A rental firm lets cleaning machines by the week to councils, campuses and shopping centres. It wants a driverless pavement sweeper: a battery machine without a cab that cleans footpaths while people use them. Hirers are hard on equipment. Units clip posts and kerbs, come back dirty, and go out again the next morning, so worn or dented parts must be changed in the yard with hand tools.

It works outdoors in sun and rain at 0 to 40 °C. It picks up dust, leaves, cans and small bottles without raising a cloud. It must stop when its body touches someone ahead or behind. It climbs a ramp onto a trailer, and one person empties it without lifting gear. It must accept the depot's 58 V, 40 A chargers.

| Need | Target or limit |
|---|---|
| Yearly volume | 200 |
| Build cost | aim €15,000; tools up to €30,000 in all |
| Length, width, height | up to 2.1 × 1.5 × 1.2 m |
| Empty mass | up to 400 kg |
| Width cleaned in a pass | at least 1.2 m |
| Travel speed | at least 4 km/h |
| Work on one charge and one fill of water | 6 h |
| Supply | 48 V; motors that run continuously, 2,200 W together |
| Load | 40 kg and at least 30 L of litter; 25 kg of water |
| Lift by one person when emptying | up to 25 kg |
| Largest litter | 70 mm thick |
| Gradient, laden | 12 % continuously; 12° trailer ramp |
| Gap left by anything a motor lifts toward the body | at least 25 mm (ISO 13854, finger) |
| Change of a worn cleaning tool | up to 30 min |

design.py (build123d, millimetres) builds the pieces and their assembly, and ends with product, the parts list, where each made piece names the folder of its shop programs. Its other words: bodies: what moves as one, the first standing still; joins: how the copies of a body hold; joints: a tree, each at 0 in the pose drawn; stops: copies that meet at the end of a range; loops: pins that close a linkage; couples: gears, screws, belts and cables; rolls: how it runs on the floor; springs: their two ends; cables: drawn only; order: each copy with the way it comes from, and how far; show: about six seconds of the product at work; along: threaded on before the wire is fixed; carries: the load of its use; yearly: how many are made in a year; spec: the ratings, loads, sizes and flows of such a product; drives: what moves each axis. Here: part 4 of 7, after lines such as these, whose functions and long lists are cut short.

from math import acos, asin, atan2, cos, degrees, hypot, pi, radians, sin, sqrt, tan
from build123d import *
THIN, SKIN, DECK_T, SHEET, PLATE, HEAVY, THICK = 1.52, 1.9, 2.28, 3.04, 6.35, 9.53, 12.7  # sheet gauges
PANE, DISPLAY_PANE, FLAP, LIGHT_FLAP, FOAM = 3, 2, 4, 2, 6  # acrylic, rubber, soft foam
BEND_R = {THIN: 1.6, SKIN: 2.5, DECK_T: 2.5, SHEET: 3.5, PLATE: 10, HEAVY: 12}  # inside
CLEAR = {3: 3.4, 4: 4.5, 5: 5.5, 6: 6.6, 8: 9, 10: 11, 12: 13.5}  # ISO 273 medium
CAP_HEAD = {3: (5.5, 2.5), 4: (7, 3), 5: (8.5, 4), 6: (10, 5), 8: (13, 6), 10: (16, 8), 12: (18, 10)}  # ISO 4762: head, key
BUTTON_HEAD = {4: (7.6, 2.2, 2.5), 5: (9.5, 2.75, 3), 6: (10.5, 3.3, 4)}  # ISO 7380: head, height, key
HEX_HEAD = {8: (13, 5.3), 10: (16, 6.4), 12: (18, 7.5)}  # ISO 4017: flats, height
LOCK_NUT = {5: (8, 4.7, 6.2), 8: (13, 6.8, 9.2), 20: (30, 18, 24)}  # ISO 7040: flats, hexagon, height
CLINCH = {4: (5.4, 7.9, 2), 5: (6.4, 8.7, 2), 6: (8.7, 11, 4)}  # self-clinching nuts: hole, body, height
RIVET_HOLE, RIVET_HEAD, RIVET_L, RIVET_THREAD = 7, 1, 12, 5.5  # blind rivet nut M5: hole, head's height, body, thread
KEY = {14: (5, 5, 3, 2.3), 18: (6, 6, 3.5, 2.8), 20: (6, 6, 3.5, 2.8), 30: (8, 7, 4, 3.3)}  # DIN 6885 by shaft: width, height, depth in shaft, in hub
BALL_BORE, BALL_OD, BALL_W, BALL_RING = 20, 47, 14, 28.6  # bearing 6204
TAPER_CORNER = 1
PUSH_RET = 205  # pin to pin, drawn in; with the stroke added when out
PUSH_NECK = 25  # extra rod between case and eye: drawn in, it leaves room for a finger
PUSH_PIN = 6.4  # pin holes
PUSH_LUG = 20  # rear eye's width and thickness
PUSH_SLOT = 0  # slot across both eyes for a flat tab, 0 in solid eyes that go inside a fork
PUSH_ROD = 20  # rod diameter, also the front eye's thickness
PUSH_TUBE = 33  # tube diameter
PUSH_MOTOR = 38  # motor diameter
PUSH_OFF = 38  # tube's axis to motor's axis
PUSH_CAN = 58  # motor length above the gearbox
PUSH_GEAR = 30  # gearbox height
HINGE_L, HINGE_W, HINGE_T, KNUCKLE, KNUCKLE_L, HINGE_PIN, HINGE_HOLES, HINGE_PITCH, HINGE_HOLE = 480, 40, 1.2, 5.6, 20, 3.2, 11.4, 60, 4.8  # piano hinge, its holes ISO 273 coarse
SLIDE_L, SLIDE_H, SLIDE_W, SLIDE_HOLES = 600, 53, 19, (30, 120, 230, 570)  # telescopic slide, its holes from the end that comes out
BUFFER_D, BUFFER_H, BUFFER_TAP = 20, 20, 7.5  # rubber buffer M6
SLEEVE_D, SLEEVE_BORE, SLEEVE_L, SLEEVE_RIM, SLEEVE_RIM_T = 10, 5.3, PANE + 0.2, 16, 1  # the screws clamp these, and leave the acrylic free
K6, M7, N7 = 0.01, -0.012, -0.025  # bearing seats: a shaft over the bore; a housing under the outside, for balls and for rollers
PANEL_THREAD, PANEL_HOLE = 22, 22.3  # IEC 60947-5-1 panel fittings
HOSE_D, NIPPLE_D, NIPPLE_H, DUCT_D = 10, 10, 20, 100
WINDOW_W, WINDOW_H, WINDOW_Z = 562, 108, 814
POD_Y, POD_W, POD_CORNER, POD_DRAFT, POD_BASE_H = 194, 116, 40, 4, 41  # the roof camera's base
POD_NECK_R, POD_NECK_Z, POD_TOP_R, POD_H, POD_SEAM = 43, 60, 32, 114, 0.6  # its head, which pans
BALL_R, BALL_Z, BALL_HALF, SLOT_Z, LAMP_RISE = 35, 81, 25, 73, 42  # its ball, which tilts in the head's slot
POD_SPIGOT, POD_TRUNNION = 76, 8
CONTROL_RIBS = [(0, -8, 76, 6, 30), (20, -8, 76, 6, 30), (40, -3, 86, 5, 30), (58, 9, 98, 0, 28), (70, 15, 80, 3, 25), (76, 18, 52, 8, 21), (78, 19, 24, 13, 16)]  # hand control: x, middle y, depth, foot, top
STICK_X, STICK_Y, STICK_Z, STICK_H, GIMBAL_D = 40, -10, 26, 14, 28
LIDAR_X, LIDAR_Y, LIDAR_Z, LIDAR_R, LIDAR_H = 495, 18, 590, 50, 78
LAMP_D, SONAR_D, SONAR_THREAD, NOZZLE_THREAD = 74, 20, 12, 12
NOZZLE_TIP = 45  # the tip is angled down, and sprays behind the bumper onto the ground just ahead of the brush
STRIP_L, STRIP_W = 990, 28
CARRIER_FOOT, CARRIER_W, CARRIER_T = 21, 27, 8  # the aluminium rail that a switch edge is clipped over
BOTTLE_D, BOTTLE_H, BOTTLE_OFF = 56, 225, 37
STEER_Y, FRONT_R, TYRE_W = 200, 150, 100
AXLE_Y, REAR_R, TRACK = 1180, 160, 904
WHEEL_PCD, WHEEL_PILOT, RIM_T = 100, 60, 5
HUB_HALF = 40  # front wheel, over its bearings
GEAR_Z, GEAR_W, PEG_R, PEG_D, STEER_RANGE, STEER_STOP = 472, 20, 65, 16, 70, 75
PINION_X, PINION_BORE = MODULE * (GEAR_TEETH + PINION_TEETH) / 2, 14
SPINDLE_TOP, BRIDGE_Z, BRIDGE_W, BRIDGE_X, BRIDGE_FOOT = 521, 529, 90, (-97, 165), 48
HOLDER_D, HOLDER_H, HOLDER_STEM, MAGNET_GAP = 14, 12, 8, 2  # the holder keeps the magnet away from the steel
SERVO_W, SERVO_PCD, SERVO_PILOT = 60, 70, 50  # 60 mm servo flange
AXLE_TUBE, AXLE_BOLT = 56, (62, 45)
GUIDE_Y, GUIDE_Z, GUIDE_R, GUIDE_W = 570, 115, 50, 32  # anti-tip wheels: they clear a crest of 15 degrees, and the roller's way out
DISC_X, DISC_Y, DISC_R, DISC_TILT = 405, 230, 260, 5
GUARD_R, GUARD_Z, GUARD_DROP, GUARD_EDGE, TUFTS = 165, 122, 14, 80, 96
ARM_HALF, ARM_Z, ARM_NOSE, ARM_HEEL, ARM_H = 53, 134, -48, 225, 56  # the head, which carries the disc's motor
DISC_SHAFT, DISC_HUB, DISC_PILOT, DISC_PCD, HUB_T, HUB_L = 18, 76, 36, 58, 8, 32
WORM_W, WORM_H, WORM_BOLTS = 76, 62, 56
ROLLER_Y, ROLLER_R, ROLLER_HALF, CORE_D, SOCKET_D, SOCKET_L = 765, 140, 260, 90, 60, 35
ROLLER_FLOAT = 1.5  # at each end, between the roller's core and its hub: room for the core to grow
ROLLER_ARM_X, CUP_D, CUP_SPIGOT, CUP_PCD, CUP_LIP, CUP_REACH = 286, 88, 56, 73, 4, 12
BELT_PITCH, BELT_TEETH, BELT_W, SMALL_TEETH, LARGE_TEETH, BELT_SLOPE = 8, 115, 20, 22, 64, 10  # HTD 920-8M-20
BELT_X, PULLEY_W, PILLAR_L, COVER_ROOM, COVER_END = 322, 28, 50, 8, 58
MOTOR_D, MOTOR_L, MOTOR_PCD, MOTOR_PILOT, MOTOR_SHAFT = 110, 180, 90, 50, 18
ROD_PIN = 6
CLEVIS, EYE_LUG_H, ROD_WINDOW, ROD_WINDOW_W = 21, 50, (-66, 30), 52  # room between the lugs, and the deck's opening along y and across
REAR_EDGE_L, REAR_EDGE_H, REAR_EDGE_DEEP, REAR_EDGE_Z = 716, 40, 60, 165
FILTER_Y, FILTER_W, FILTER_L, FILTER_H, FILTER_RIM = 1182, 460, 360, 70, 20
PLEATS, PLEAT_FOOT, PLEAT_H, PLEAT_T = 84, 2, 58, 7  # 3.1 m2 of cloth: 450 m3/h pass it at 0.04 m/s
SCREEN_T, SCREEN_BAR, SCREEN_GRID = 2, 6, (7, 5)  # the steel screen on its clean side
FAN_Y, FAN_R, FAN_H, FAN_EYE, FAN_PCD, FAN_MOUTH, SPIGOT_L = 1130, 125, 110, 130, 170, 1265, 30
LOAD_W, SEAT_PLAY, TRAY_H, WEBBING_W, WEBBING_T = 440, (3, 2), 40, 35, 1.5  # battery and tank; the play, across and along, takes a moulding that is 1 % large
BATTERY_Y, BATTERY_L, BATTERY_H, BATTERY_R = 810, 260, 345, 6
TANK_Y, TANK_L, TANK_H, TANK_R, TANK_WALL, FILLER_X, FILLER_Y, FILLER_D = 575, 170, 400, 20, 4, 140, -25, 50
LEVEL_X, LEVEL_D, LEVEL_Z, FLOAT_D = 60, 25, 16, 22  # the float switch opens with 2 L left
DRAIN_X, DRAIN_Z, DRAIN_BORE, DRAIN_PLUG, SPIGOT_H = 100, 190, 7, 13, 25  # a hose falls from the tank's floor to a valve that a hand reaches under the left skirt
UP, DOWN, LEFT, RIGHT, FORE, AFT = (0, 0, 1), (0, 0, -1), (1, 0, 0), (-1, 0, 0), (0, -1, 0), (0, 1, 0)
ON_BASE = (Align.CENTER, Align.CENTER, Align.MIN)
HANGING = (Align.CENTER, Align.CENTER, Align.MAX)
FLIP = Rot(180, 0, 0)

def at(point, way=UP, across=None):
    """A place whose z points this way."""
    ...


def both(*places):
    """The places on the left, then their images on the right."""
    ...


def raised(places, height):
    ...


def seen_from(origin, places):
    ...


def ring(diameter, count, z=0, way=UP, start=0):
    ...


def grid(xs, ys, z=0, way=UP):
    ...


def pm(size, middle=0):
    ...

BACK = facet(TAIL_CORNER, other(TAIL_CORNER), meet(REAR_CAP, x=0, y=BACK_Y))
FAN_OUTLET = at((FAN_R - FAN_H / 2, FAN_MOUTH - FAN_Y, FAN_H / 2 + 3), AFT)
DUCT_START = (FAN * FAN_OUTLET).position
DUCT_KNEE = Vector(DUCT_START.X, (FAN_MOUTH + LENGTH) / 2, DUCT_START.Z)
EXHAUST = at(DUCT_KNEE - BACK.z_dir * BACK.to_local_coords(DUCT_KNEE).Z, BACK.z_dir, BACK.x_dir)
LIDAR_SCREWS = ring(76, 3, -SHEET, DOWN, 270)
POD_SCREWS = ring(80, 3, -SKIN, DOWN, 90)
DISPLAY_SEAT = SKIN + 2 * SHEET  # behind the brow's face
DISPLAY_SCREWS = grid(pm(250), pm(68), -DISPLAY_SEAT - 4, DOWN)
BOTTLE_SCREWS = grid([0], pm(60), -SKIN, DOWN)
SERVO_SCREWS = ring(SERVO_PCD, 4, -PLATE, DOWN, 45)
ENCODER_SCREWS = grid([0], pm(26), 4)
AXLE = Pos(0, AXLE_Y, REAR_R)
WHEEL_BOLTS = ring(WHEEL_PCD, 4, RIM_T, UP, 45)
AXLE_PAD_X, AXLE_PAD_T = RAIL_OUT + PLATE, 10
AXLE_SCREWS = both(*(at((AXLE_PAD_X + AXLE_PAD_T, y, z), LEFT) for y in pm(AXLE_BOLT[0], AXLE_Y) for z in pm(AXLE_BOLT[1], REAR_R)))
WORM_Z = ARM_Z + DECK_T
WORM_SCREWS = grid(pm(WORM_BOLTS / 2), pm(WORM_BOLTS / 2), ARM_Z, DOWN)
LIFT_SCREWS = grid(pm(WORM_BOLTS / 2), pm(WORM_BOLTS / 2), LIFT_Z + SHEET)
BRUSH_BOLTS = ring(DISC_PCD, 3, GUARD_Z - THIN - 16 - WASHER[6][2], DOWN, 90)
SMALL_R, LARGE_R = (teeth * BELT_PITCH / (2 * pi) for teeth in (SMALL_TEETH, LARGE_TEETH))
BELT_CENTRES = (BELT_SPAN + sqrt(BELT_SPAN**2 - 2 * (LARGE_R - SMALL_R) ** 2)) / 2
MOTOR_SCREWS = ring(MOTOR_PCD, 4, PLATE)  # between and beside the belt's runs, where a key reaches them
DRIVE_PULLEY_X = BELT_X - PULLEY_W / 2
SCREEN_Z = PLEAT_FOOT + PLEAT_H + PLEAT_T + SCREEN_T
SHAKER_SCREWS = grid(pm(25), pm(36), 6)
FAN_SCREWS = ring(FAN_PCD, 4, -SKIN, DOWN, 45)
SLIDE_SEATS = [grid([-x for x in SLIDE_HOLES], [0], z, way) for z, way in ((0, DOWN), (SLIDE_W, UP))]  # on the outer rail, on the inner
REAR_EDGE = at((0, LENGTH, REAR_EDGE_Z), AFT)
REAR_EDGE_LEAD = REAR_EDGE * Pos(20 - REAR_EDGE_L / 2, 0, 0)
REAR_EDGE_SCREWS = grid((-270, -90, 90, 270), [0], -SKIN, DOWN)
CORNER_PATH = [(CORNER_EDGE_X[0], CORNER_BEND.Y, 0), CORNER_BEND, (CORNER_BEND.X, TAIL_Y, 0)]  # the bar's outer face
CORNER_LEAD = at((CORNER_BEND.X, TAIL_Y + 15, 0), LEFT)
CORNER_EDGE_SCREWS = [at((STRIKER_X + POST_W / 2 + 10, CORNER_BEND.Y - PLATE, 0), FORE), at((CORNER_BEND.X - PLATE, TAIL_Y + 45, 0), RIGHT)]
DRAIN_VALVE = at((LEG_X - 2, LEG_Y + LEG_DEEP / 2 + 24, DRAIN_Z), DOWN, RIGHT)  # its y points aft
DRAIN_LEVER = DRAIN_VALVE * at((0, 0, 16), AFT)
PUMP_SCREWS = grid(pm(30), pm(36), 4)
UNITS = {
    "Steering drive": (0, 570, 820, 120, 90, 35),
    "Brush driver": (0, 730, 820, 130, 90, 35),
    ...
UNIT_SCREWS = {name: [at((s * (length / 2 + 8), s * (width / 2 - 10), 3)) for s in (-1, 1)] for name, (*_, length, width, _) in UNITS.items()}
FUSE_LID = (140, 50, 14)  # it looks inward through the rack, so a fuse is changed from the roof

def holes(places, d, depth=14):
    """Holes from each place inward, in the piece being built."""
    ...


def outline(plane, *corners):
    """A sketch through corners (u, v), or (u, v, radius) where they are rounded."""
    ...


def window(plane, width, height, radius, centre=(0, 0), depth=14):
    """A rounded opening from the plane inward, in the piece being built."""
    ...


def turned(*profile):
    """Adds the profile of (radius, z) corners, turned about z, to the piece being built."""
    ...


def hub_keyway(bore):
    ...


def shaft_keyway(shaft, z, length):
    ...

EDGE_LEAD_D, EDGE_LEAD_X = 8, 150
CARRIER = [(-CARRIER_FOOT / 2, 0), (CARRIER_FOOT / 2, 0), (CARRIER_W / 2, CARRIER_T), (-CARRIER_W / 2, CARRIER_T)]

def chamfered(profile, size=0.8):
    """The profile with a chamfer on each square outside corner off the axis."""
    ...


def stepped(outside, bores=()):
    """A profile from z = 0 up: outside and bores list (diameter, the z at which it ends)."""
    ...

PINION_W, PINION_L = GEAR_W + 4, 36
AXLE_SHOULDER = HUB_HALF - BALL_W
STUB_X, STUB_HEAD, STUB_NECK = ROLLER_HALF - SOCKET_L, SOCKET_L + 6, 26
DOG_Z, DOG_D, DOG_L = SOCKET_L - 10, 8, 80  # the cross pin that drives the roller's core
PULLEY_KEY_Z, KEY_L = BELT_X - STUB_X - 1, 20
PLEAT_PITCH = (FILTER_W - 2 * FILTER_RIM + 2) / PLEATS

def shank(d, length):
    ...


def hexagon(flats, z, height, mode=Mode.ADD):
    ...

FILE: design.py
def make_cap_screw(d, length):
    with BuildPart() as screw:
        head, key = CAP_HEAD[d]
        shank(d, length)
        turned((0, 0), (head / 2, 0), (head / 2, 0.9 * d), (head / 2 - 0.1 * d, d), (0, d))
        hexagon(key, d, -0.55 * d, Mode.SUBTRACT)
    return screw.part


def make_button_screw(d, length):
    with BuildPart() as screw:
        head, height, key = BUTTON_HEAD[d]
        shank(d, length)
        turned((0, 0), (head / 2, 0), (head / 2, 0.15 * height), (0.38 * head, 0.7 * height), (0.22 * head, height), (0, height))
        hexagon(key, height, -0.6 * height, Mode.SUBTRACT)
    return screw.part


def make_bolt(d, length):
    with BuildPart() as bolt:
        shank(d, length)
        hexagon(HEX_HEAD[d][0], 0, HEX_HEAD[d][1])
    return bolt.part


def make_lock_nut(d):
    with BuildPart() as nut:
        flats, body, height = LOCK_NUT[d]
        hexagon(flats, 0, body)
        Cylinder(0.46 * flats, height, align=ON_BASE)
        Cylinder(d / 2, height, align=ON_BASE, mode=Mode.SUBTRACT)
    return nut.part


def make_panel_nut(d):
    with BuildPart() as nut:
        hexagon(d + 5, 0, 4)
        Cylinder(d / 2, 4, align=ON_BASE, mode=Mode.SUBTRACT)
    return nut.part


def make_pillar(length):
    with BuildPart() as pillar:
        shank(6, 8)
        hexagon(10, 0, length)
        holes([Pos(0, 0, length)], 6, 14)
    return pillar.part


def make_clinch_nut(d):
    with BuildPart() as nut:
        hole, body, height = CLINCH[d]
        turned((d / 2, -0.9), (hole / 2, -0.9), (hole / 2, 0), (body / 2, 0), (body / 2, height), (d / 2, height))
    return nut.part


def make_rivet_nut():  # drawn before it is set
    with BuildPart() as nut:
        body, neck = RIVET_HOLE / 2 - 0.01, RIVET_THREAD - RIVET_L
        turned((2.5, -RIVET_L), (body - 0.4, -RIVET_L), (body, 0.4 - RIVET_L), (body, 0), (5, 0), (5, RIVET_HEAD), (2.8, RIVET_HEAD), (2.8, neck), (2.5, neck))
    return nut.part


def make_sleeve(bore, outside, length):
    """A washer, standoff or pin that stands on z = 0."""
    with BuildPart() as sleeve:
        turned((bore / 2, 0), (outside / 2, 0), (outside / 2, length), (bore / 2, length))
    return sleeve.part


def make_bearing_ring(bore, outside):
    with BuildPart() as race:
        turned(*chamfered(stepped([(outside, BALL_W)], [(bore, BALL_W)]), 0.6))
    return race.part


def make_key(shaft, length):
    with BuildPart() as key:
        with BuildSketch():
            SlotOverall(length, KEY[shaft][0])
        extrude(amount=KEY[shaft][1])
    return key.part


PIN_PLAY = 1.3  # the clip's groove stays clear of thick plate, weld scatter and coat
PIN_GRIP = CLEVIS + 2 * PLATE + PIN_PLAY


def make_clevis_pin():
    with BuildPart() as pin:
        turned((0, 2), (5, 2), (5, 0), (ROD_PIN / 2, 0), (ROD_PIN / 2, -PIN_GRIP), (2.5, -PIN_GRIP), (2.5, -PIN_GRIP - 0.75), (ROD_PIN / 2, -PIN_GRIP - 0.75), (ROD_PIN / 2, -PIN_GRIP - 2.5), (2.5, -PIN_GRIP - 3), (0, -PIN_GRIP - 3))
    return pin.part


def make_e_clip():
    with BuildPart() as clip:
        add(make_sleeve(5, 11, 0.7))
        Box(10, 4.1, 2, align=(Align.MIN, Align.CENTER, Align.CENTER), mode=Mode.SUBTRACT)
    return clip.part


def make_grommet(hole, bore, panel):
    with BuildPart() as grommet:
        bore, hole, barb = bore / 2, hole / 2, 1.2 if hole > 20 else 0.5
        turned((bore, 2), (hole + 3, 2), (hole + 3, 0), (hole, 0), (hole, -panel), (hole + barb, -panel), (hole - 0.3, -panel - 2), (bore, -panel - 2))
    return grommet.part


def make_nipple(reach):  # its barb snaps behind the tank's wall
    with BuildPart() as nipple:
        hole = NIPPLE_D / 2
        turned((3, -reach), (hole, -reach), (hole, -TANK_WALL - 4), (hole + 0.5, -TANK_WALL), (hole, -TANK_WALL), (hole, 0), (hole + 4, 0), (hole + 4, 3), (4, 3), (4, NIPPLE_H), (3, NIPPLE_H))
    return nipple.part


def make_taper_outer_ring(bore, outside, width, cone, cup, roller, count, angle, lean, apex, reach):
    slope = tan(radians(angle))
    with BuildPart() as ring:
        Cylinder(outside / 2, cup, align=ON_BASE)
        fillet(ring.edges().filter_by(GeomType.CIRCLE).sort_by(Axis.Z)[0], TAPER_CORNER)
        Cone(0.04 - apex * slope, 0.04 + (cup - apex) * slope, cup, align=ON_BASE, mode=Mode.SUBTRACT)
    return ring.part


def make_taper_inner_ring(bore, outside, width, cone, cup, roller, count, angle, lean, apex, reach):
    half = radians(angle - lean)  # the roller's own taper
    slope = tan(radians(lean) - half)
    long = 0.68 * cone
    low, high = width - 0.87 * cone, width - 0.19 * cone  # the raceway lies between two ribs
    r_low, r_high = (low - apex) * slope + 0.05, (high - apex) * slope + 0.05
    cage = (bore + outside) / 4 + 0.2 * roller
    flare = 0.41 * cone * tan(radians(lean))
    with BuildPart() as ring:
        with Locations((0, 0, (low + high) / 2)):
            Cone(cage - flare, cage + flare, 0.82 * cone)
            Cone(cage - flare - 0.12 * roller, cage + flare - 0.12 * roller, 0.82 * cone, mode=Mode.SUBTRACT)
        with Locations(*[Rot(0, 0, 360 * k / count) * Pos(0, 0, apex) * Rot(0, lean, 0) * Pos(0, 0, reach) for k in range(count)]):
            Cone((reach - long / 2) * tan(half), (reach + long / 2) * tan(half), long)
        with BuildSketch(Plane.XZ):
            Polygon((bore / 2, width - cone), (r_low + 0.12 * roller, width - cone), (r_low + 0.12 * roller, low), (r_low, low), (r_high, high),
                    (r_high + 0.35 * roller, high), (r_high + 0.35 * roller, width), (bore / 2, width), align=None)
        revolve(axis=Axis.Z)
        fillet(ring.edges().filter_by(GeomType.CIRCLE).group_by(Axis.Z)[-1].sort_by(SortBy.RADIUS)[0], TAPER_CORNER)
    return ring.part


def make_lip_seal(shaft, outside, width):
    with BuildPart() as seal:
        bore, od = shaft / 2, outside / 2
        turned((bore + 1.5, 0), (od, 0), (od, width), (od - 2, width), (od - 2, 2), (bore + 3, 2), (bore + 3, width - 1), (bore, width - 1), (bore, width - 2))
    return seal.part


def make_pane_sleeve():
    with BuildPart() as sleeve:
        turned(*stepped([(SLEEVE_D, SLEEVE_L), (SLEEVE_RIM, SLEEVE_L + SLEEVE_RIM_T)], [(SLEEVE_BORE, SLEEVE_L + SLEEVE_RIM_T)]))
    return sleeve.part


def make_hinge_leaf(side):  # side 1 is the fixed leaf, with the pin
    knuckles = [KNUCKLE_L * (k + 0.5) - HINGE_L / 2 for k in range(side < 0, HINGE_L // KNUCKLE_L, 2)]
    with BuildPart() as leaf:
        with BuildSketch(Plane.XY.offset(-KNUCKLE / 2)):
            with Locations((0, side * (HINGE_W + KNUCKLE + 0.4) / 4)):
                Rectangle(HINGE_L, (HINGE_W - KNUCKLE - 0.4) / 2)
            with Locations(*((x, side * KNUCKLE / 2) for x in knuckles)):
                Rectangle(KNUCKLE_L - 0.2, KNUCKLE - 1)
            with Locations((0, side * HINGE_HOLES)):
                with GridLocations(HINGE_PITCH, 0, HINGE_L // HINGE_PITCH, 1):
                    Circle(HINGE_HOLE / 2, mode=Mode.SUBTRACT)
        extrude(amount=HINGE_T)
        with Locations(*((x, 0, 0) for x in knuckles)):
            Cylinder(KNUCKLE / 2, KNUCKLE_L - 0.2, rotation=(0, 90, 0))
        Cylinder(HINGE_PIN / 2 + 0.05 * (side < 0), HINGE_L, rotation=(0, 90, 0), mode=Mode.ADD if side > 0 else Mode.SUBTRACT)
    return leaf.part


# The rails of a slide, as half sections; balls and end stops are not drawn
SLIDE_RAILS = [[(SLIDE_H / 2, 0), (SLIDE_H / 2, 16), (22, 16), (22, 14), (24, 14), (24, 6), (21, 6), (21, 3), (5, 3), (5, 5.5)],
               [(23.95, 6.05), (23.95, 13.95), (14, 13.95), (14, 12), (20, 12), (20, 8.5)],
               [(19.95, 8.55), (19.95, 11.95), (6, 11.95), (6, 16.5), (17, 16.5), (17, SLIDE_W)]]


def make_slide_rail(k):
    with BuildPart() as rail:
        extrude(outline(Plane.YZ, *SLIDE_RAILS[k], *((-y, z) for y, z in SLIDE_RAILS[k][::-1])), amount=SLIDE_L, dir=RIGHT)
        if k != 1:
            holes(SLIDE_SEATS[k // 2], 5, (5.5, 7)[k // 2])
    return rail.part


def make_buffer():
    with BuildPart() as buffer:
        Cylinder(BUFFER_D / 2, BUFFER_H, align=ON_BASE)
        holes([at((0, 0, 0), DOWN), Pos(0, 0, BUFFER_H)], 6, BUFFER_TAP)
    return buffer.part


def make_star_knob():
    with BuildPart() as knob:
        turned((0, 0), (7, 0), (7, 10), (16, 12), (16, 20, 3), (0, 20))
        with PolarLocations(19, 7):
            Cylinder(5.5, 20, align=ON_BASE, mode=Mode.SUBTRACT)
        shank(6, 12)
    return knob.part


# ---------------------------------------------------------------- bought drives and wheels
def make_tyre(radius):
    with BuildPart() as tyre:
        rim, half = radius - 55, TYRE_W / 2
        turned((rim, 10 - half), (rim + 12, -half), (radius, -half, 16), (radius, half, 16), (rim + 12, half), (rim, half - 10))
        for side in (-1, 1):  # block tread
            with Locations((0, 0, side * (half / 2 + 4))):
                with PolarLocations(radius, 18, 5 * side):
                    Box(14, 9, half, mode=Mode.SUBTRACT)
    return tyre.part


def make_front_rim():
    with BuildPart() as rim:
        r, half, seat = FRONT_R - 55, TYRE_W / 2 - 10, (BALL_OD + M7) / 2
        shoulder = AXLE_SHOULDER - 0.1  # inside the axle's, so that tightening the bolts can't load the balls
        side = [(20, shoulder), (seat, shoulder), (seat, HUB_HALF), (seat + 6, HUB_HALF), (seat + 6, 3), (r - 4, 3), (r - 4, half), (r, half)]
        turned(*side, *((x, -z) for x, z in side[::-1]))
        holes(ring(120, 5, 3), 26)
    return rim.part


def make_rear_rim():
    with BuildPart() as rim:
        r, half = REAR_R - 55, TYRE_W / 2 - 10
        turned((WHEEL_PILOT / 2 + 0.1, 0), (68, 0), (r - 4, 16), (r - 4, -half), (r, -half), (r, half), (r - 4, half), (r - 4, 16 + RIM_T), (68, RIM_T), (WHEEL_PILOT / 2 + 0.1, RIM_T))
        holes(WHEEL_BOLTS, CLEAR[10])
        holes(ring(168, 6, 20), 18, 20)
    return rim.part


def make_transaxle():
    with BuildPart() as axle:
        with BuildSketch(Plane.YZ):
            with Locations((-55, 0)):
                SlotCenterToCenter(110, 144)
        extrude(amount=55, both=True)  # gear case and differential
        fillet(axle.edges().filter_by(Plane.YZ), 14)
        Cylinder(AXLE_TUBE / 2, TRACK - 32, rotation=(0, 90, 0))
        with Locations(at((55, -110, 0), LEFT)):
            Cylinder(56, 170, align=ON_BASE)  # motor
            Cylinder(46, 215, align=ON_BASE)  # spring brake and encoder
        with Locations((203, -110, 56)):
            Box(44, 36, 22)  # terminal box
        with Locations((275, -80, 0)):
            Box(10, 76, 16)  # the brake's release lever
        with BuildSketch(Plane.YZ.offset(AXLE_PAD_X), Plane.YZ.offset(-AXLE_PAD_X - AXLE_PAD_T)):
            RectangleRounded(2 * AXLE_BOLT[0] + 24, 2 * AXLE_BOLT[1] + 24, 10)
        extrude(amount=AXLE_PAD_T)
        holes(seen_from(AXLE, AXLE_SCREWS), CLEAR[8], 11)
        holes(both(at((TRACK / 2 - 16, 0, 0), LEFT)), 30.06, 120)
    return axle.part


def make_brake_switch():  # on the brake's end: the release lever leaves its plunger, and opens it
    with BuildPart() as switch:
        Cylinder(2, 4, align=ON_BASE)
        with Locations((0, 0, 4)):
            Box(12, 30, 16, align=(Align.CENTER, Align.CENTER, Align.MIN))
    return switch.part


def make_half_shaft():
    with BuildPart() as shaft:
        turned((0, -134), (15, -134), (15, -15.5), (24, -15.5), (24, -14), (62, -14), (62, 0), (WHEEL_PILOT / 2, 0), (WHEEL_PILOT / 2, 14), (18, 26, 4), (0, 26))
        holes(WHEEL_BOLTS, 10, 20)
    return shaft.part


def make_guide_wheel():
    with BuildPart() as wheel:
        turned((6.1, 1), (14, 1), (14, 10), (34, 10), (34, 1), (GUIDE_R, 1, 8), (GUIDE_R, GUIDE_W + 1, 8), (34, GUIDE_W + 1), (34, GUIDE_W - 8), (14, GUIDE_W - 8), (14, GUIDE_W + 1), (6.1, GUIDE_W + 1))
    return wheel.part


SERVO_REACH = BRIDGE_Z - GEAR_Z + 1  # the shaft's end, under the flange


def make_servo():
    with BuildPart() as servo:
        Box(SERVO_W, SERVO_W, 14, align=ON_BASE)
        with Locations((0, 0, 70)):
            Box(SERVO_W, SERVO_W, 90, align=ON_BASE)  # motor
        chamfer(servo.edges().filter_by(Axis.Z), 2)
        turned((0, -SHEET), (SERVO_PILOT / 2, -SHEET), (SERVO_PILOT / 2, 0), (29, 0), (29, 182), (0, 182))  # gear head and encoder cap
        with Locations((0, SERVO_W / 2 + 6, 140)):
            Box(22, 12, 18)  # socket
        holes([at((0, 0, -SHEET), DOWN)], 17.06, 40)
        holes(raised(SERVO_SCREWS, -PLATE), 5, 12)
    return servo.part


def make_servo_shaft():
    with BuildPart() as shaft:
        shoulder = PINION_L - 1 - SERVO_REACH
        turned((0, -SERVO_REACH), (PINION_BORE / 2 - 0.01, -SERVO_REACH), (PINION_BORE / 2 - 0.01, shoulder), (8.5, shoulder), (8.5, 36.5), (0, 36.5))
        shaft_keyway(PINION_BORE, 17 - SERVO_REACH, 25)
        holes([at((0, 0, -SERVO_REACH), DOWN)], 5, 14)
    return shaft.part


def make_encoder():
    with BuildPart() as encoder:
        with BuildSketch():
            SlotCenterToCenter(52, 16, rotation=90)
        extrude(amount=4)
        turned((0, -SHEET), (11.9, -SHEET), (11.9, 0), (19, 0), (19, 30, 3), (0, 30))
        holes([at((0, 0, -SHEET), DOWN)], HOLDER_D + 4, SPINDLE_TOP + HOLDER_H + MAGNET_GAP + SHEET - BRIDGE_Z)
        holes(ENCODER_SCREWS, CLEAR[4], 5)
    return encoder.part


WORM_OFFSET = 18
WORM_TAPS = raised(WORM_SCREWS, -DECK_T) + raised(LIFT_SCREWS, -SHEET)
HUB_Z = GUARD_Z + HUB_T - HUB_L


def make_worm_motor():
    with BuildPart() as motor:
        with Locations((0, 0, WORM_Z)):
            Box(WORM_W, WORM_W, WORM_H, align=ON_BASE)
            Cylinder(20, DECK_T, align=HANGING)
        fillet(motor.edges().filter_by(Axis.Z), 5)
        with Locations(at((WORM_OFFSET, WORM_W / 2, WORM_Z + WORM_H / 2), AFT)):
            Cylinder(20, 30, align=ON_BASE)
            with Locations((0, 0, 10)):
                Cylinder(WORM_H / 2 - 1, 115, align=ON_BASE)
        holes([at((0, 0, ARM_Z), DOWN)], 24.06, 50)
        holes(WORM_TAPS, 6, 14)
    return motor.part


def make_worm_shaft():
    with BuildPart() as shaft:
        top = GUARD_Z + HUB_T
        turned((0, HUB_Z + 1), (DISC_SHAFT / 2 - 0.01, HUB_Z + 1), (DISC_SHAFT / 2 - 0.01, top), (12, top), (12, ARM_Z + 49.5), (0, ARM_Z + 49.5))
        shaft_keyway(DISC_SHAFT, HUB_Z + HUB_L / 2, KEY_L)
        holes([at((0, 0, HUB_Z + 1), DOWN)], 6, 18)
    return shaft.part


def make_disc_brush():
    with BuildPart() as brush:
        top = GUARD_Z - THIN
        for z, tip in ((0, DISC_R), (top - 16, GUARD_R - 7)):
            with BuildSketch(Plane.XY.offset(z)):
                Polygon(*(((tip - 9 * (k % 2)) * cos(pi * k / TUFTS), (tip - 9 * (k % 2)) * sin(pi * k / TUFTS)) for k in range(2 * TUFTS)), align=None)
        loft(ruled=True)
        Cone(DISC_R - 55, GUARD_R - 45, top - 16, align=ON_BASE, mode=Mode.SUBTRACT)
        turned((DISC_PILOT / 2 + 0.2, top - 16), (GUARD_R - 22, top - 16), (GUARD_R - 22, top), (DISC_PILOT / 2 + 0.2, top))
        holes(BRUSH_BOLTS, CLEAR[6], 20)
    return brush.part


def make_roller():
    with BuildPart() as roller:
        floor, end = STUB_X - ROLLER_FLOAT, ROLLER_HALF - ROLLER_FLOAT
        side = [(SOCKET_D / 2 - 6, floor), (SOCKET_D / 2, floor), (SOCKET_D / 2, end), (CORE_D / 2, end)]
        turned(*side, *((r, -z) for r, z in side[::-1]))
        with BuildSketch():
            with PolarLocations(0, 8):
                Polygon((CORE_D / 2 - 2, -4), (ROLLER_R - 0.6, -12), (ROLLER_R, 0), (ROLLER_R - 0.6, 12), (CORE_D / 2 - 2, 4), align=None)
        extrude(amount=ROLLER_HALF - 4, both=True)
        with Locations(*((0, 0, z) for z in pm(ROLLER_HALF))):  # the drive notches
            Box(DOG_D + 0.2, DOG_L + 2, 2 * (SOCKET_L - DOG_Z + DOG_D), mode=Mode.SUBTRACT)
    return roller.part


MOTOR_REACH = BELT_X + PULLEY_W / 2 - 1 - ROLLER_ARM_X


def make_roller_motor():
    with BuildPart() as motor:
        Cylinder(MOTOR_D / 2, MOTOR_L, align=HANGING)
        Cylinder(MOTOR_PILOT / 2, 3, align=ON_BASE)
        with Locations((0, 0, -MOTOR_L)):
            Cylinder(40, 18, align=HANGING)  # Hall sensors
        holes([Pos(0, 0, 3)], 24.06, 120)
        holes(raised(MOTOR_SCREWS, -PLATE), 8, 16)
    return motor.part


def make_motor_shaft():
    with BuildPart() as shaft:
        shoulder = DRIVE_PULLEY_X - ROLLER_ARM_X
        turned((0, -116.5), (12, -116.5), (12, shoulder), (MOTOR_SHAFT / 2 - 0.01, shoulder), (MOTOR_SHAFT / 2 - 0.01, MOTOR_REACH), (0, MOTOR_REACH))
        shaft_keyway(MOTOR_SHAFT, BELT_X - ROLLER_ARM_X - 1, KEY_L)
        holes([Pos(0, 0, MOTOR_REACH)], 6, 18)
    return shaft.part


BELT_LAND, BELT_BACK, BELT_TOOTH = 0.69, 1.55, 3.1
BELT_LEAN = asin((SMALL_R - LARGE_R) / BELT_CENTRES)
BELT_RUN = BELT_CENTRES * cos(BELT_LEAN)
LARGE_PHASE = degrees(pi / 2 - BELT_LEAN + BELT_RUN / LARGE_R)  # a tooth of the belt stands where it leaves the small pulley
SMALL_PHASE = degrees(pi / 2 - BELT_LEAN)


def belt_point(s, out):
    """The point s along the belt, clockwise from the small pulley's top, and so far outside the pitch line."""
    s, wrap = s % (BELT_TEETH * BELT_PITCH), LARGE_R * (pi - 2 * BELT_LEAN)
    for x, r, angle, run, arc in ((0, SMALL_R, pi / 2 - BELT_LEAN, BELT_RUN, 0), (BELT_CENTRES, LARGE_R, pi / 2 - BELT_LEAN, 0, wrap), (BELT_CENTRES, LARGE_R, BELT_LEAN - pi / 2, BELT_RUN, 0), (0, SMALL_R, BELT_LEAN - pi / 2, 0, 1e6)):
        if s <= run + arc:
            angle, s = (angle - s / r, 0) if arc else (angle, s)
            return x + (r + out) * cos(angle) + s * sin(angle), (r + out) * sin(angle) - s * cos(angle)
        s -= run + arc


def make_belt():
    with BuildPart() as belt:
        with BuildSketch():
            with BuildLine():
                wrap = LARGE_R * (pi - 2 * BELT_LEAN)
                a, b, c, d = (belt_point(s, BELT_BACK) for s in (0, BELT_RUN, BELT_RUN + wrap, 2 * BELT_RUN + wrap))
                Line(a, b)
                ThreePointArc(b, (BELT_CENTRES + LARGE_R + BELT_BACK, 0), c)
                Line(c, d)
                ThreePointArc(d, (-SMALL_R - BELT_BACK, 0), a)
            make_face()
            tooth = [(-2.5, 0), (-1.1, BELT_TOOTH), (1.1, BELT_TOOTH), (2.5, 0)]
            Polygon(*[belt_point(k * BELT_PITCH + u, -BELT_LAND - h) for k in range(BELT_TEETH) for u, h in tooth][::-1], align=None, mode=Mode.SUBTRACT)
        extrude(amount=BELT_W / 2, both=True)
    return belt.part


def make_pulley(teeth, bore, phase):
    with BuildPart() as pulley:
        r = teeth * BELT_PITCH / (2 * pi) - BELT_LAND - 0.15
        Cylinder(r, PULLEY_W)
        with PolarLocations(r - 0.7, teeth, phase):
            Cylinder(3, PULLEY_W, mode=Mode.SUBTRACT)
        if teeth == LARGE_TEETH:
            holes(ring(100, 5, PULLEY_W / 2), 36, PULLEY_W + 1)
        else:
            with Locations(*((0, 0, z) for z in pm(PULLEY_W / 2 - 1.5))):
                Cylinder(r + 4, 3)  # flanges
        Cylinder(bore / 2, PULLEY_W, mode=Mode.SUBTRACT)
        hub_keyway(bore)
    return pulley.part


# The push rods, as sold: the rear pin is the origin
def make_push_housing():
    low = PUSH_LUG / 2 + 4  # gearbox's underside
    top = PUSH_RET - PUSH_NECK - PUSH_ROD / 2 - PUSH_PIN / 2 - 4
    with BuildPart() as housing:
        with BuildSketch(Plane.XY.offset(low)):
            with Locations((-PUSH_OFF / 2, 0)):
                SlotCenterToCenter(PUSH_OFF, PUSH_MOTOR + 6)
        extrude(amount=PUSH_GEAR)
        fillet(housing.edges().group_by(Axis.Z)[0] + housing.edges().group_by(Axis.Z)[-1], 2.5)
        with BuildSketch(Plane.XY.offset(low + PUSH_GEAR * 0.6)):
            with Locations((-PUSH_OFF / 2, 0)):
                SlotCenterToCenter(PUSH_OFF, PUSH_MOTOR + 7)
                SlotCenterToCenter(PUSH_OFF, PUSH_MOTOR + 5, mode=Mode.SUBTRACT)
        extrude(amount=0.6, mode=Mode.SUBTRACT)  # gearbox joint
        with Locations((0, 0, low / 2 + 1)):
            Box(PUSH_LUG, PUSH_LUG, low + 2)
        with Locations(Location((0, 0, 0), (90, 0, 0))):
            Cylinder(PUSH_LUG / 2, PUSH_LUG)
            Cylinder(PUSH_PIN / 2, 2 * PUSH_LUG, mode=Mode.SUBTRACT)
        if PUSH_SLOT:
            with Locations((0, 0, -2)):
                Box(2 * PUSH_LUG, PUSH_SLOT, PUSH_LUG, mode=Mode.SUBTRACT)
        with Locations((-PUSH_OFF * 0.9, 0, low - 5)):
            Cylinder(5, 12)  # cable gland
            Cylinder(2.5, 30)  # cable, cut short
        with Locations((0, 0, (low + PUSH_GEAR + top) / 2)):
            Cylinder(PUSH_TUBE / 2, top - low - PUSH_GEAR)
        with Locations((0, 0, top - 7)):
            Cylinder(PUSH_TUBE / 2 + 1.5, 14)  # end cap with the wiper
        with Locations((0, 0, low + PUSH_GEAR - 2)):
            Cylinder(PUSH_ROD / 2 + 0.15, PUSH_RET, align=(Align.CENTER, Align.CENTER, Align.MIN), mode=Mode.SUBTRACT)
    return housing.part


def make_push_motor():
    with BuildPart() as motor:
        with Locations((-PUSH_OFF, 0, PUSH_LUG / 2 + 4 + PUSH_GEAR)):
            Cylinder(PUSH_MOTOR / 2 - 2, PUSH_CAN, align=(Align.CENTER, Align.CENTER, Align.MIN))
            fillet(motor.edges().group_by(Axis.Z)[-1], 3)
    return motor.part


def make_push_rod():
    with BuildPart() as rod:
        with Locations((0, 0, PUSH_RET + PUSH_ROD / 2)):
            Cylinder(PUSH_ROD / 2, PUSH_RET + PUSH_ROD / 2 - PUSH_LUG / 2 - 4 - PUSH_GEAR, align=(Align.CENTER, Align.CENTER, Align.MAX))
        chamfer(rod.edges().group_by(Axis.Z)[-1], 2)
        with Locations(Location((0, 0, PUSH_RET), (90, 0, 0))):
            Cylinder(PUSH_PIN / 2, 2 * PUSH_ROD, mode=Mode.SUBTRACT)
        if PUSH_SLOT:
            with Locations((0, 0, PUSH_RET + 2)):
                Box(2 * PUSH_ROD, PUSH_SLOT, PUSH_ROD, mode=Mode.SUBTRACT)
    return rod.part


def make_fan_case():
    with BuildPart() as case:
        for wall, mode in ((0, Mode.ADD), (3, Mode.SUBTRACT)):
            with BuildSketch(Plane.XY.offset(wall * 3)):
                Circle(FAN_R - wall)
                with Locations((FAN_R - FAN_H / 2, 0)):
                    Rectangle(FAN_H - 2 * wall - 1, FAN_MOUTH - FAN_Y - wall, align=(Align.CENTER, Align.MIN))
            extrude(amount=FAN_H - 4 * wall, mode=mode)
        with Locations(FAN_OUTLET):
            Cylinder(DUCT_D / 2, SPIGOT_L, align=ON_BASE)
        holes(raised([FAN_OUTLET], SPIGOT_L), DUCT_D - 6, SPIGOT_L + 4)
        turned((0, FAN_H), (48, FAN_H), (48, FAN_H + 95, 6), (0, FAN_H + 95))
        holes([at((0, 0, 0), DOWN)], FAN_EYE, 10)
        holes([at((0, 0, FAN_H - 4), DOWN)], 12.06, 60)
        holes(raised(FAN_SCREWS, -SKIN), 5, 8)
    return case.part


VENT_STEM = 8


def make_duct():
    with BuildPart() as duct:
        with BuildLine() as path:
            FilletPolyline(DUCT_START + Vector(0, 2, 0), DUCT_KNEE, EXHAUST.position - BACK.z_dir * (VENT_STEM + 2), radius=10 * DUCT_D)
        with BuildSketch(Plane(DUCT_START + Vector(0, 2, 0), z_dir=AFT)):
            Circle(DUCT_D / 2 + 2)
            Circle(DUCT_D / 2 - 0.2, mode=Mode.SUBTRACT)
        sweep(path=path.line)
    return duct.part


def make_hose_clip():  # drawn tight into the hose; its screw lies on +y
    r, band, width = DUCT_D / 2 + 1.6, 0.7, 9
    with BuildPart() as clip:
        Cylinder(r + band, width)
        Cylinder(r, width, mode=Mode.SUBTRACT)
        with Locations((0, r + 5.2, 0)):
            Box(18, 10, width + 3)
            Cylinder(3.5, 18, rotation=(0, 90, 0), align=ON_BASE)
    return clip.part


def make_vent():  # its barb snaps behind the back
    with BuildPart() as vent:
        hole, r = DUCT_D / 2 + 4, DUCT_D / 2
        turned((0, 0), (r - 2, 0), (r - 2, -VENT_STEM - SPIGOT_L), (r, -VENT_STEM - SPIGOT_L), (r, -VENT_STEM), (hole - 0.5, -VENT_STEM), (hole + 0.5, -SKIN), (hole, -SKIN), (hole, 0), (r + 14, 0), (r + 12, 4), (0, 4))
        with BuildSketch():
            with GridLocations(0, 10, 1, 9):  # between the louvres
                Rectangle(DUCT_D, 8)
            Circle(r - 3, mode=Mode.INTERSECT)
        extrude(amount=4, mode=Mode.SUBTRACT)
    return vent.part


def make_impeller():
    with BuildPart() as impeller:
        turned((0, FAN_H - 12), (FAN_R - 25, FAN_H - 12), (FAN_R - 25, FAN_H - 9), (6, FAN_H - 9), (6, FAN_H + 55.5), (0, FAN_H + 55.5))
        turned((FAN_EYE / 2, 12), (FAN_R - 25, 12), (FAN_R - 25, 14), (FAN_EYE / 2, 14))
        with Locations((0, 0, 14)):
            with PolarLocations(FAN_R - 44, 9):
                Box(44, 2, FAN_H - 26, rotation=(0, 0, 50), align=ON_BASE)
    return impeller.part

def make_filter():
    with BuildPart() as panel:
        inside = FILTER_W - 2 * FILTER_RIM, FILTER_L - 2 * FILTER_RIM
        Box(FILTER_W, FILTER_L, FILTER_H, align=ON_BASE)
        with BuildSketch():
            RectangleRounded(inside[0] - 1, inside[1] - 1, 12)  # a collar finds the deck's opening
        extrude(amount=-6)
        window(Plane.XY.offset(FILTER_H), inside[0] - 7, inside[1] - 7, 9, depth=FILTER_H + 6)
        window(Plane.XY.offset(FILTER_H), *inside, 1, depth=FILTER_H - 1)
        with BuildSketch(Plane.XZ):
            pleats = [(PLEAT_PITCH * (k - PLEATS) / 2, PLEAT_FOOT + k % 2 * PLEAT_H) for k in range(2 * PLEATS + 1)]
            Polygon(*pleats, *((x, z + PLEAT_T) for x, z in pleats[::-1]), align=None)
        extrude(amount=FILTER_L / 2 - 1, both=True)
        with BuildSketch(Plane.XY.offset(SCREEN_Z)):
            Rectangle(inside[0] + 2, inside[1] + 2)
            mesh = [size / count for size, count in zip(inside, SCREEN_GRID)]
            with GridLocations(*mesh, *SCREEN_GRID):
                Rectangle(mesh[0] - SCREEN_BAR, mesh[1] - SCREEN_BAR, mode=Mode.SUBTRACT)
        extrude(amount=-SCREEN_T - 0.5)  # the crests are bonded to it
    return panel.part


def footed_motor(radius, length, screws, foot):
    with BuildPart() as motor:
        Box(2 * abs(screws[0].position.X) + 16, 2 * abs(screws[0].position.Y) + 14, foot, align=ON_BASE)
        with Locations(at((0, 0, radius + foot - 3), LEFT)):
            Cylinder(radius, length)
        holes(screws, CLEAR[5], foot + 1)
    return motor.part


def make_shaker():
    return footed_motor(27, 130, SHAKER_SCREWS, 6)


def make_pump():
    return footed_motor(29, 160, PUMP_SCREWS, 4)


def make_filler_cap():
    with BuildPart() as cap:
        turned((0, -TANK_WALL - 6), (FILLER_D / 2 - 1, -TANK_WALL - 6), (FILLER_D / 2 + 0.6, -TANK_WALL - 1), (FILLER_D / 2, -TANK_WALL), (FILLER_D / 2, 0), (FILLER_D / 2 + 7, 0), (FILLER_D / 2 + 7, 12, 3), (0, 12))
    return cap.part


def make_level_switch():  # its bung snaps into the tank's top; the float is drawn on its lower stop
    with BuildPart() as switch:
        hole, foot = LEVEL_D / 2, LEVEL_Z - TANK_H
        turned((0, foot), (FLOAT_D / 2, foot, 4), (FLOAT_D / 2, foot + 25, 4), (4, foot + 25), (4, -TANK_WALL - 6), (hole - 1, -TANK_WALL - 6), (hole + 0.5, -TANK_WALL - 1), (hole, -TANK_WALL), (hole, 0),
               (hole + 6, 0), (hole + 6, 4), (6, 5), (6, NIPPLE_H), (0, NIPPLE_H))
    return switch.part


def make_drain_spigot():  # spin-welded into the tank's floor
    with BuildPart() as spigot:
        turned(*((r, z - TANK_WALL) for r, z in stepped([(NIPPLE_D, TANK_WALL), (22, TANK_WALL + 4), (NIPPLE_D - 1, TANK_WALL + SPIGOT_H)], [(DRAIN_BORE - 1, TANK_WALL + SPIGOT_H)])))
    return spigot.part


def make_drain_valve():
    with BuildPart() as valve:
        add(fitting(SONAR_THREAD, (11, 0), (11, 30, 2), (5.5, 30), (5.5, 44), (0, 44)))
        holes([Pos(0, 0, 44)], DRAIN_BORE, 44 + STEM)
        holes([DRAIN_VALVE.inverse() * DRAIN_LEVER * Pos(0, 0, 11)], DRAIN_PLUG + 0.06, 19)
    return valve.part


def make_drain_lever():  # with the valve's plug, shut
    with BuildPart() as lever:
        turned((0, -7.9), (DRAIN_PLUG / 2, -7.9), (DRAIN_PLUG / 2, 17), (0, 17))
        with BuildSketch(Plane.XY.offset(17)):
            SlotCenterPoint((14, 0), (0, 0), DRAIN_PLUG + 1)
        extrude(amount=4)
        Cylinder(DRAIN_BORE / 2, 2 * DRAIN_PLUG, rotation=(0, 90, 0), mode=Mode.SUBTRACT)
    return lever.part


# ---------------------------------------------------------------- bought electrics and fittings
BATTERY_POLES = [Vector(x, 60, BATTERY_H + 14) for x in (170, 110)]


def make_battery():
    with BuildPart() as battery:
        Box(LOAD_W, BATTERY_L, BATTERY_H, align=ON_BASE)
        fillet(battery.edges(), BATTERY_R)
        with Locations(*((0, y, BATTERY_H) for y in pm(BATTERY_L / 2 - 25))):  # lifting handles
            Box(130, 14, 36, align=ON_BASE)
            Box(106, 14, 26, align=ON_BASE, mode=Mode.SUBTRACT)
        with Locations(*BATTERY_POLES):
            Cylinder(12, 14, align=HANGING)
        holes([Pos(pole) for pole in BATTERY_POLES], 8)
    return battery.part


FUSE_H = 24


def make_terminal_fuse():
    with BuildPart() as fuse:
        shank(8, 11)
        Box(24, 24, FUSE_H, align=ON_BASE)
    return fuse.part


def make_unit(name):  # a finned case on a base plate, with its socket below
    *_, length, width, height = UNITS[name]
    with BuildPart() as unit:
        Box(length + 28, width, 3, align=ON_BASE)
        Box(length, width, height, align=ON_BASE)
        if name == "Fuse box":
            Box(*FUSE_LID, align=HANGING)
        elif name not in ("Contactor", "Second contactor", "Safety relay"):
            with Locations((0, 0, height)):
                with GridLocations(14, 0, int(length / 14) - 1, 1):
                    Box(8, width, 12, mode=Mode.SUBTRACT)
        with Locations(*((0, y, 16) for y in pm(width / 2 + 4)[:1 + (name == "Fuse box")])):
            Box(0.8 * length, 8, 18)
        holes(UNIT_SCREWS[name], CLEAR[4], 4)
    return unit.part


STEM = 18  # threaded stem of a panel fitting


def fitting(thread, *head, stem=STEM):
    """A panel fitting: its head stands on z = 0 and its threaded stem goes through the panel."""
    with BuildPart() as part:
        turned((0, -stem), (thread / 2, -stem), (thread / 2, 0), *head)
    return part.part


def make_lamp():
    return fitting(PANEL_THREAD, (LAMP_D / 2, 0), (LAMP_D / 2, 6, 4), (LAMP_D / 4, 10, 40), (0, 10))


def make_front_camera():
    return fitting(PANEL_THREAD, (28, 0), (28, 5, 2), (19.5, 5), (19.5, 4), (21, 4), (21, 1), (0, 1))


def make_camera_lens():
    with BuildPart() as lens:
        turned((0, 1), (21, 1), (21, 4), (19.5, 4), (11, 9, 16), (0, 9))
    return lens.part


def make_sonar():
    return fitting(SONAR_THREAD, (SONAR_D / 2, 0), (SONAR_D / 2 - 1, 6, 1), (7, 6), (7, 5), (0, 5))


def make_nozzle():
    with BuildPart() as nozzle:
        add(fitting(NOZZLE_THREAD, (9, 0), (9, 4), (6, 5), (6, 12), (0, 12)))
        tip = Pos(0, 0, 12) * Rot(NOZZLE_TIP, 0, 0)
        with Locations(tip):
            Sphere(6.5)
            Cylinder(5, 13, align=ON_BASE)
        with Locations(tip * Pos(0, 0, 13)):
            Box(12, 1.2, 3, mode=Mode.SUBTRACT)  # this slot spreads the fan across the machine
        holes([tip * Pos(0, 0, 13)], 1, 8)
    return nozzle.part


def make_speaker():
    return fitting(PANEL_THREAD, (50, 0), (50, 4, 2), (29, 5), (28, 3), (0, 4))


def make_antenna_base():
    return fitting(PANEL_THREAD, (44, 0), (44, 18), (0, 18))


def make_antenna_dome():
    with BuildPart() as dome:
        turned((0, 18), (43, 18), (41, 63, 40), (0, 63))
    return dome.part


STOP_STEM, STOP_DEEP = 13, 47


def make_stop_contacts():
    with BuildPart() as contacts:
        with Locations((0, 0, -STOP_STEM)):
            Box(29.5, 29.5, 6, align=HANGING)
            Box(20, 38, STOP_DEEP - STOP_STEM, align=HANGING)
    return contacts.part


def make_stop_body():
    return fitting(PANEL_THREAD, (14, 0), (14, 3, 1), (11, 3), (11, 10), (0, 10), stem=STOP_STEM)


def make_stop_head():
    with BuildPart() as head:
        turned((0, 10), (8, 10), (8, 14), (15, 14), (15, 23, 4), (0, 23))
    return head.part


def make_charge_socket():
    return fitting(PANEL_THREAD, (22, 0), (22, 6), (19, 6), (19, 24, 3), (0, 24), stem=30)


def make_water_inlet():
    with BuildPart() as inlet:
        add(fitting(PANEL_THREAD, (15, 0), (15, 6), (8, 6), (8, 12), (6.5, 14), (8, 16), (8, 26, 2), (0, 26), stem=30))
        holes([Pos(0, 0, 26)], 8, 56)
    return inlet.part


def make_isolator():
    with BuildPart() as isolator:
        add(fitting(PANEL_THREAD, (28, 0), (26, 10), (0, 10), stem=40))
        Box(10, 48, 28, align=ON_BASE)
    return isolator.part


def make_reset_button():
    return fitting(PANEL_THREAD, (15, 0), (15, 4, 1), (10, 4), (10, 7, 1), (0, 7), stem=30)


def make_release_knob():
    with BuildPart() as knob:
        add(fitting(PANEL_THREAD, (15, 0), (15, 4), (8, 4), (8, 14), (18, 16), (18, 26, 4), (7.5, 26), (7.5, 27), (0, 27), stem=30))
        with Locations((0, 0, 27)):
            Box(2.3, 8, 20, align=HANGING, mode=Mode.SUBTRACT)  # keyway
    return knob.part


def make_aerial():
    return fitting(PANEL_THREAD, (40, 0), (38, 24, 12), (0, 24))


# The rear switch edges' profile: along its height, and out from its foot
EDGE_SECTION = [(-REAR_EDGE_H / 2, 0), CARRIER[0], *CARRIER[:0:-1], (REAR_EDGE_H / 2, 0), (REAR_EDGE_H / 2, REAR_EDGE_DEEP, 16), (-REAR_EDGE_H / 2, REAR_EDGE_DEEP, 16)]


def make_rear_edge():
    with BuildPart() as edge:
        extrude(outline(Plane.YZ, *EDGE_SECTION), amount=REAR_EDGE_L / 2, both=True)
    return edge.part


def make_rear_carrier():
    with BuildPart() as carrier:
        extrude(outline(Plane.YZ, *CARRIER), amount=REAR_EDGE_L / 2, both=True)
        holes(REAR_EDGE_SCREWS, 5)
        holes(seen_from(REAR_EDGE, [REAR_EDGE_LEAD * FLIP]), EDGE_LEAD_D)
    return carrier.part


def round_corner(section):
    with BuildPart() as part:
        with BuildLine() as path:
            FilletPolyline(*CORNER_PATH, radius=BEND_R[PLATE] + PLATE)
        sweep(outline(Plane(CORNER_PATH[0], x_dir=DOWN, z_dir=LEFT), *section), path=path.line)
    return part.part


def make_corner_edge():
    return round_corner(EDGE_SECTION)


def make_corner_carrier():
    with BuildPart() as carrier:
        add(round_corner(CARRIER))
        holes(CORNER_EDGE_SCREWS, 5, PLATE + CARRIER_T + 1)
        holes([CORNER_LEAD * FLIP], EDGE_LEAD_D)
    return carrier.part


def make_gland():
    with BuildPart() as gland:
        add(fitting(PANEL_THREAD, (14, 0), (14, 16, 3), (0, 16), stem=8))
        holes([Pos(0, 0, 16)], 18, 25)
    return gland.part


def make_light_strip():
    with BuildPart() as light:
        Box(STRIP_L, STRIP_W, 4, align=ON_BASE)
        fillet(light.edges().group_by(Axis.Z)[-1], 2)
    return light.part


def make_display():
    with BuildPart() as display:
        with Locations((0, 0, -SKIN - DISPLAY_PANE - 0.5)):
            Box(WINDOW_W + 2, WINDOW_H + 2, 26, align=HANGING)
        with Locations((0, 0, -DISPLAY_SEAT)):
            Box(WINDOW_W + 20, WINDOW_H + 42, 4, align=HANGING)
        holes(DISPLAY_SCREWS, CLEAR[4], 5)
    return display.part


def make_pod():
    with BuildPart() as pod:
        for z, inset in ((0, POD_DRAFT), (POD_BASE_H, 0)):
            with BuildSketch(Plane.XY.offset(z)):
                RectangleRounded(POD_W - 2 * inset, POD_W - 2 * inset, POD_CORNER - inset)
        with BuildSketch(Plane.XY.offset(POD_NECK_Z)):
            RectangleRounded(2 * POD_NECK_R, 2 * POD_NECK_R, POD_NECK_R - 0.1)
        loft(ruled=True)
        front = Plane.XZ.offset(POD_W / 2)
        window(front, 52, 21, 2, (0, 24), POD_DRAFT)  # the grille, in its recess
        with BuildSketch(front):
            with Locations((0, 24)):
                with GridLocations(5.5, 6, 9, 3):
                    Rectangle(4, 4.5)
        extrude(amount=-10, mode=Mode.SUBTRACT)
        window(front, 18, 3, 1, (0, 51), 14)  # microphone
        holes([Pos(0, 0, POD_NECK_Z)], POD_SPIGOT + 0.06, POD_NECK_Z - POD_BASE_H)
        holes(raised(POD_SCREWS, -SKIN), 4, 10)
        holes([at((0, 0, 0), DOWN)], 24, 4)  # for its lead
    return pod.part


def pod_ball(play=0):
    with BuildPart() as ball:
        with Locations(at((0, 0, BALL_Z), LEFT)):
            Sphere(BALL_R + play)
            Cylinder(2 * BALL_R, 2 * (BALL_HALF + play), mode=Mode.INTERSECT)
            Cylinder(POD_TRUNNION / 2 + play / 10, 2 * (BALL_HALF + POD_TRUNNION / 2 + play))
    return ball.part


def make_pod_head():
    with BuildPart() as head:
        seam = POD_NECK_Z + POD_SEAM
        turned((0, POD_BASE_H), (POD_SPIGOT / 2, POD_BASE_H), (POD_SPIGOT / 2, seam), (POD_NECK_R - POD_SEAM, seam), (POD_TOP_R, POD_H, 24), (0, POD_H))
        add(pod_ball(0.4), mode=Mode.SUBTRACT)
        slot = 2 * BALL_HALF + 0.8
        window(Plane.XZ.offset(POD_NECK_R), slot, 2 * (POD_H - SLOT_Z), 12, (0, POD_H), POD_NECK_R - POD_TRUNNION)
        window(Plane.XY.offset(POD_H), slot, slot, 12, (0, -POD_TRUNNION), POD_H - BALL_Z - POD_TRUNNION)  # the slot runs on over the top
    return head.part


def lamp_bar():
    with BuildPart() as bar:
        with BuildSketch(Plane(at((0, 0, BALL_Z), FORE) * Rot(-LAMP_RISE, 0, 0)).offset(BALL_R - 6)):
            SlotOverall(26, 9)
        extrude(amount=8)
    return bar.part


def make_pod_lens():
    with BuildPart() as lens:
        add(pod_ball())
        add(lamp_bar(), mode=Mode.SUBTRACT)
        face = at((0, 0, BALL_Z), FORE) * Rot(-10, 0, 0) * Pos(0, 0, BALL_R)
        holes([face], 20, 3)
        holes([face], 11, 5)
    return lens.part


def make_pod_lamp():
    with BuildPart() as lamp:
        add(pod_ball())
        add(lamp_bar(), mode=Mode.INTERSECT)
    return lamp.part


def make_lidar_head():
    with BuildPart() as head:
        turned((0, 22), (LIDAR_R - 2, 22), (LIDAR_R - 2, LIDAR_H - 14), (LIDAR_R, LIDAR_H - 14), (LIDAR_R, LIDAR_H, 2), (0, LIDAR_H))
    return head.part


def make_lidar_base():
    with BuildPart() as base:
        turned((0, 0), (LIDAR_R - 2, 0), (LIDAR_R - 2, 9), (LIDAR_R, 9), (LIDAR_R, 20), (LIDAR_R - 2, 22), (0, 22))
        holes(raised(LIDAR_SCREWS, -SHEET), 4, 10)
    return base.part


STICKS = grid(pm(STICK_X), [STICK_Y], STICK_Z)


def make_hand_control():  # it lies on its two grips and two toes
    with BuildPart() as control:
        for x, y, depth, foot, top in [(-x, *rest) for x, *rest in CONTROL_RIBS[:0:-1]] + CONTROL_RIBS:
            with BuildSketch(Plane.YZ.offset(x)):
                with Locations((y, (foot + top) / 2)):
                    RectangleRounded(depth, top - foot, 0.45 * (top - foot))
        loft()
        split(bisect_by=Plane.XY)
        with Locations(*((x, -30, 0) for x in pm(42))):
            Cone(5, 10, 12, align=ON_BASE)
        with BuildSketch(Plane.XZ.offset(30)):  # the aerial's housing
            with Locations((0, 18)):
                RectangleRounded(66, 18, 8)
        extrude(amount=20, taper=8)
        holes(raised(STICKS, 10), GIMBAL_D, 10)
    return control.part


def make_stick():
    with BuildPart() as stick:
        turned((0, 0), (2, 0), (2, 4), (4.5, 5), (4, STICK_H, 2), (0, STICK_H))
    return stick.part


def make_bottle():
    with BuildPart() as bottle:
        turned((0, 0), (BOTTLE_D / 2, 0, 4), (BOTTLE_D / 2, BOTTLE_H, 18), (9, BOTTLE_H), (9, BOTTLE_H + 6), (0, BOTTLE_H + 6))
    return bottle.part


def make_bottle_valve():
    with BuildPart() as valve:
        turned((0, BOTTLE_H + 6), (11, BOTTLE_H + 6), (11, BOTTLE_H + 34, 3), (0, BOTTLE_H + 34))
        with Locations((0, -8, BOTTLE_H + 37)):
            Box(10, 44, 6)
        with Locations(at((0, -12, BOTTLE_H + 48), LEFT)):
            Torus(10, 1.5)  # the safety pin's ring
    return valve.part


BOTTLE_FOOT = -108


def make_bottle_holder():  # drawn on the panel: y up, z out
    with BuildPart() as holder:
        with Locations((0, -10, 0)):
            Box(26, 2 * -BOTTLE_FOOT - 20, BOTTLE_OFF - BOTTLE_D / 2 + 2, align=ON_BASE)
        for y, height in ((BOTTLE_FOOT - 3, 22), (50, 20)):
            with Locations(at((0, y, BOTTLE_OFF), AFT)):
                Cylinder(BOTTLE_D / 2 + 1.5, height, align=ON_BASE)
        with Locations((0, 60, BOTTLE_OFF + BOTTLE_D / 2)):
            Box(16, 14, 12, align=ON_BASE)  # the band's toggle
        with Locations(at((0, BOTTLE_FOOT, BOTTLE_OFF), AFT)):
            Cylinder(BOTTLE_D / 2, BOTTLE_H, align=ON_BASE, mode=Mode.SUBTRACT)
        holes(raised(BOTTLE_SCREWS, -SKIN), 5, 7.5)
    return holder.part
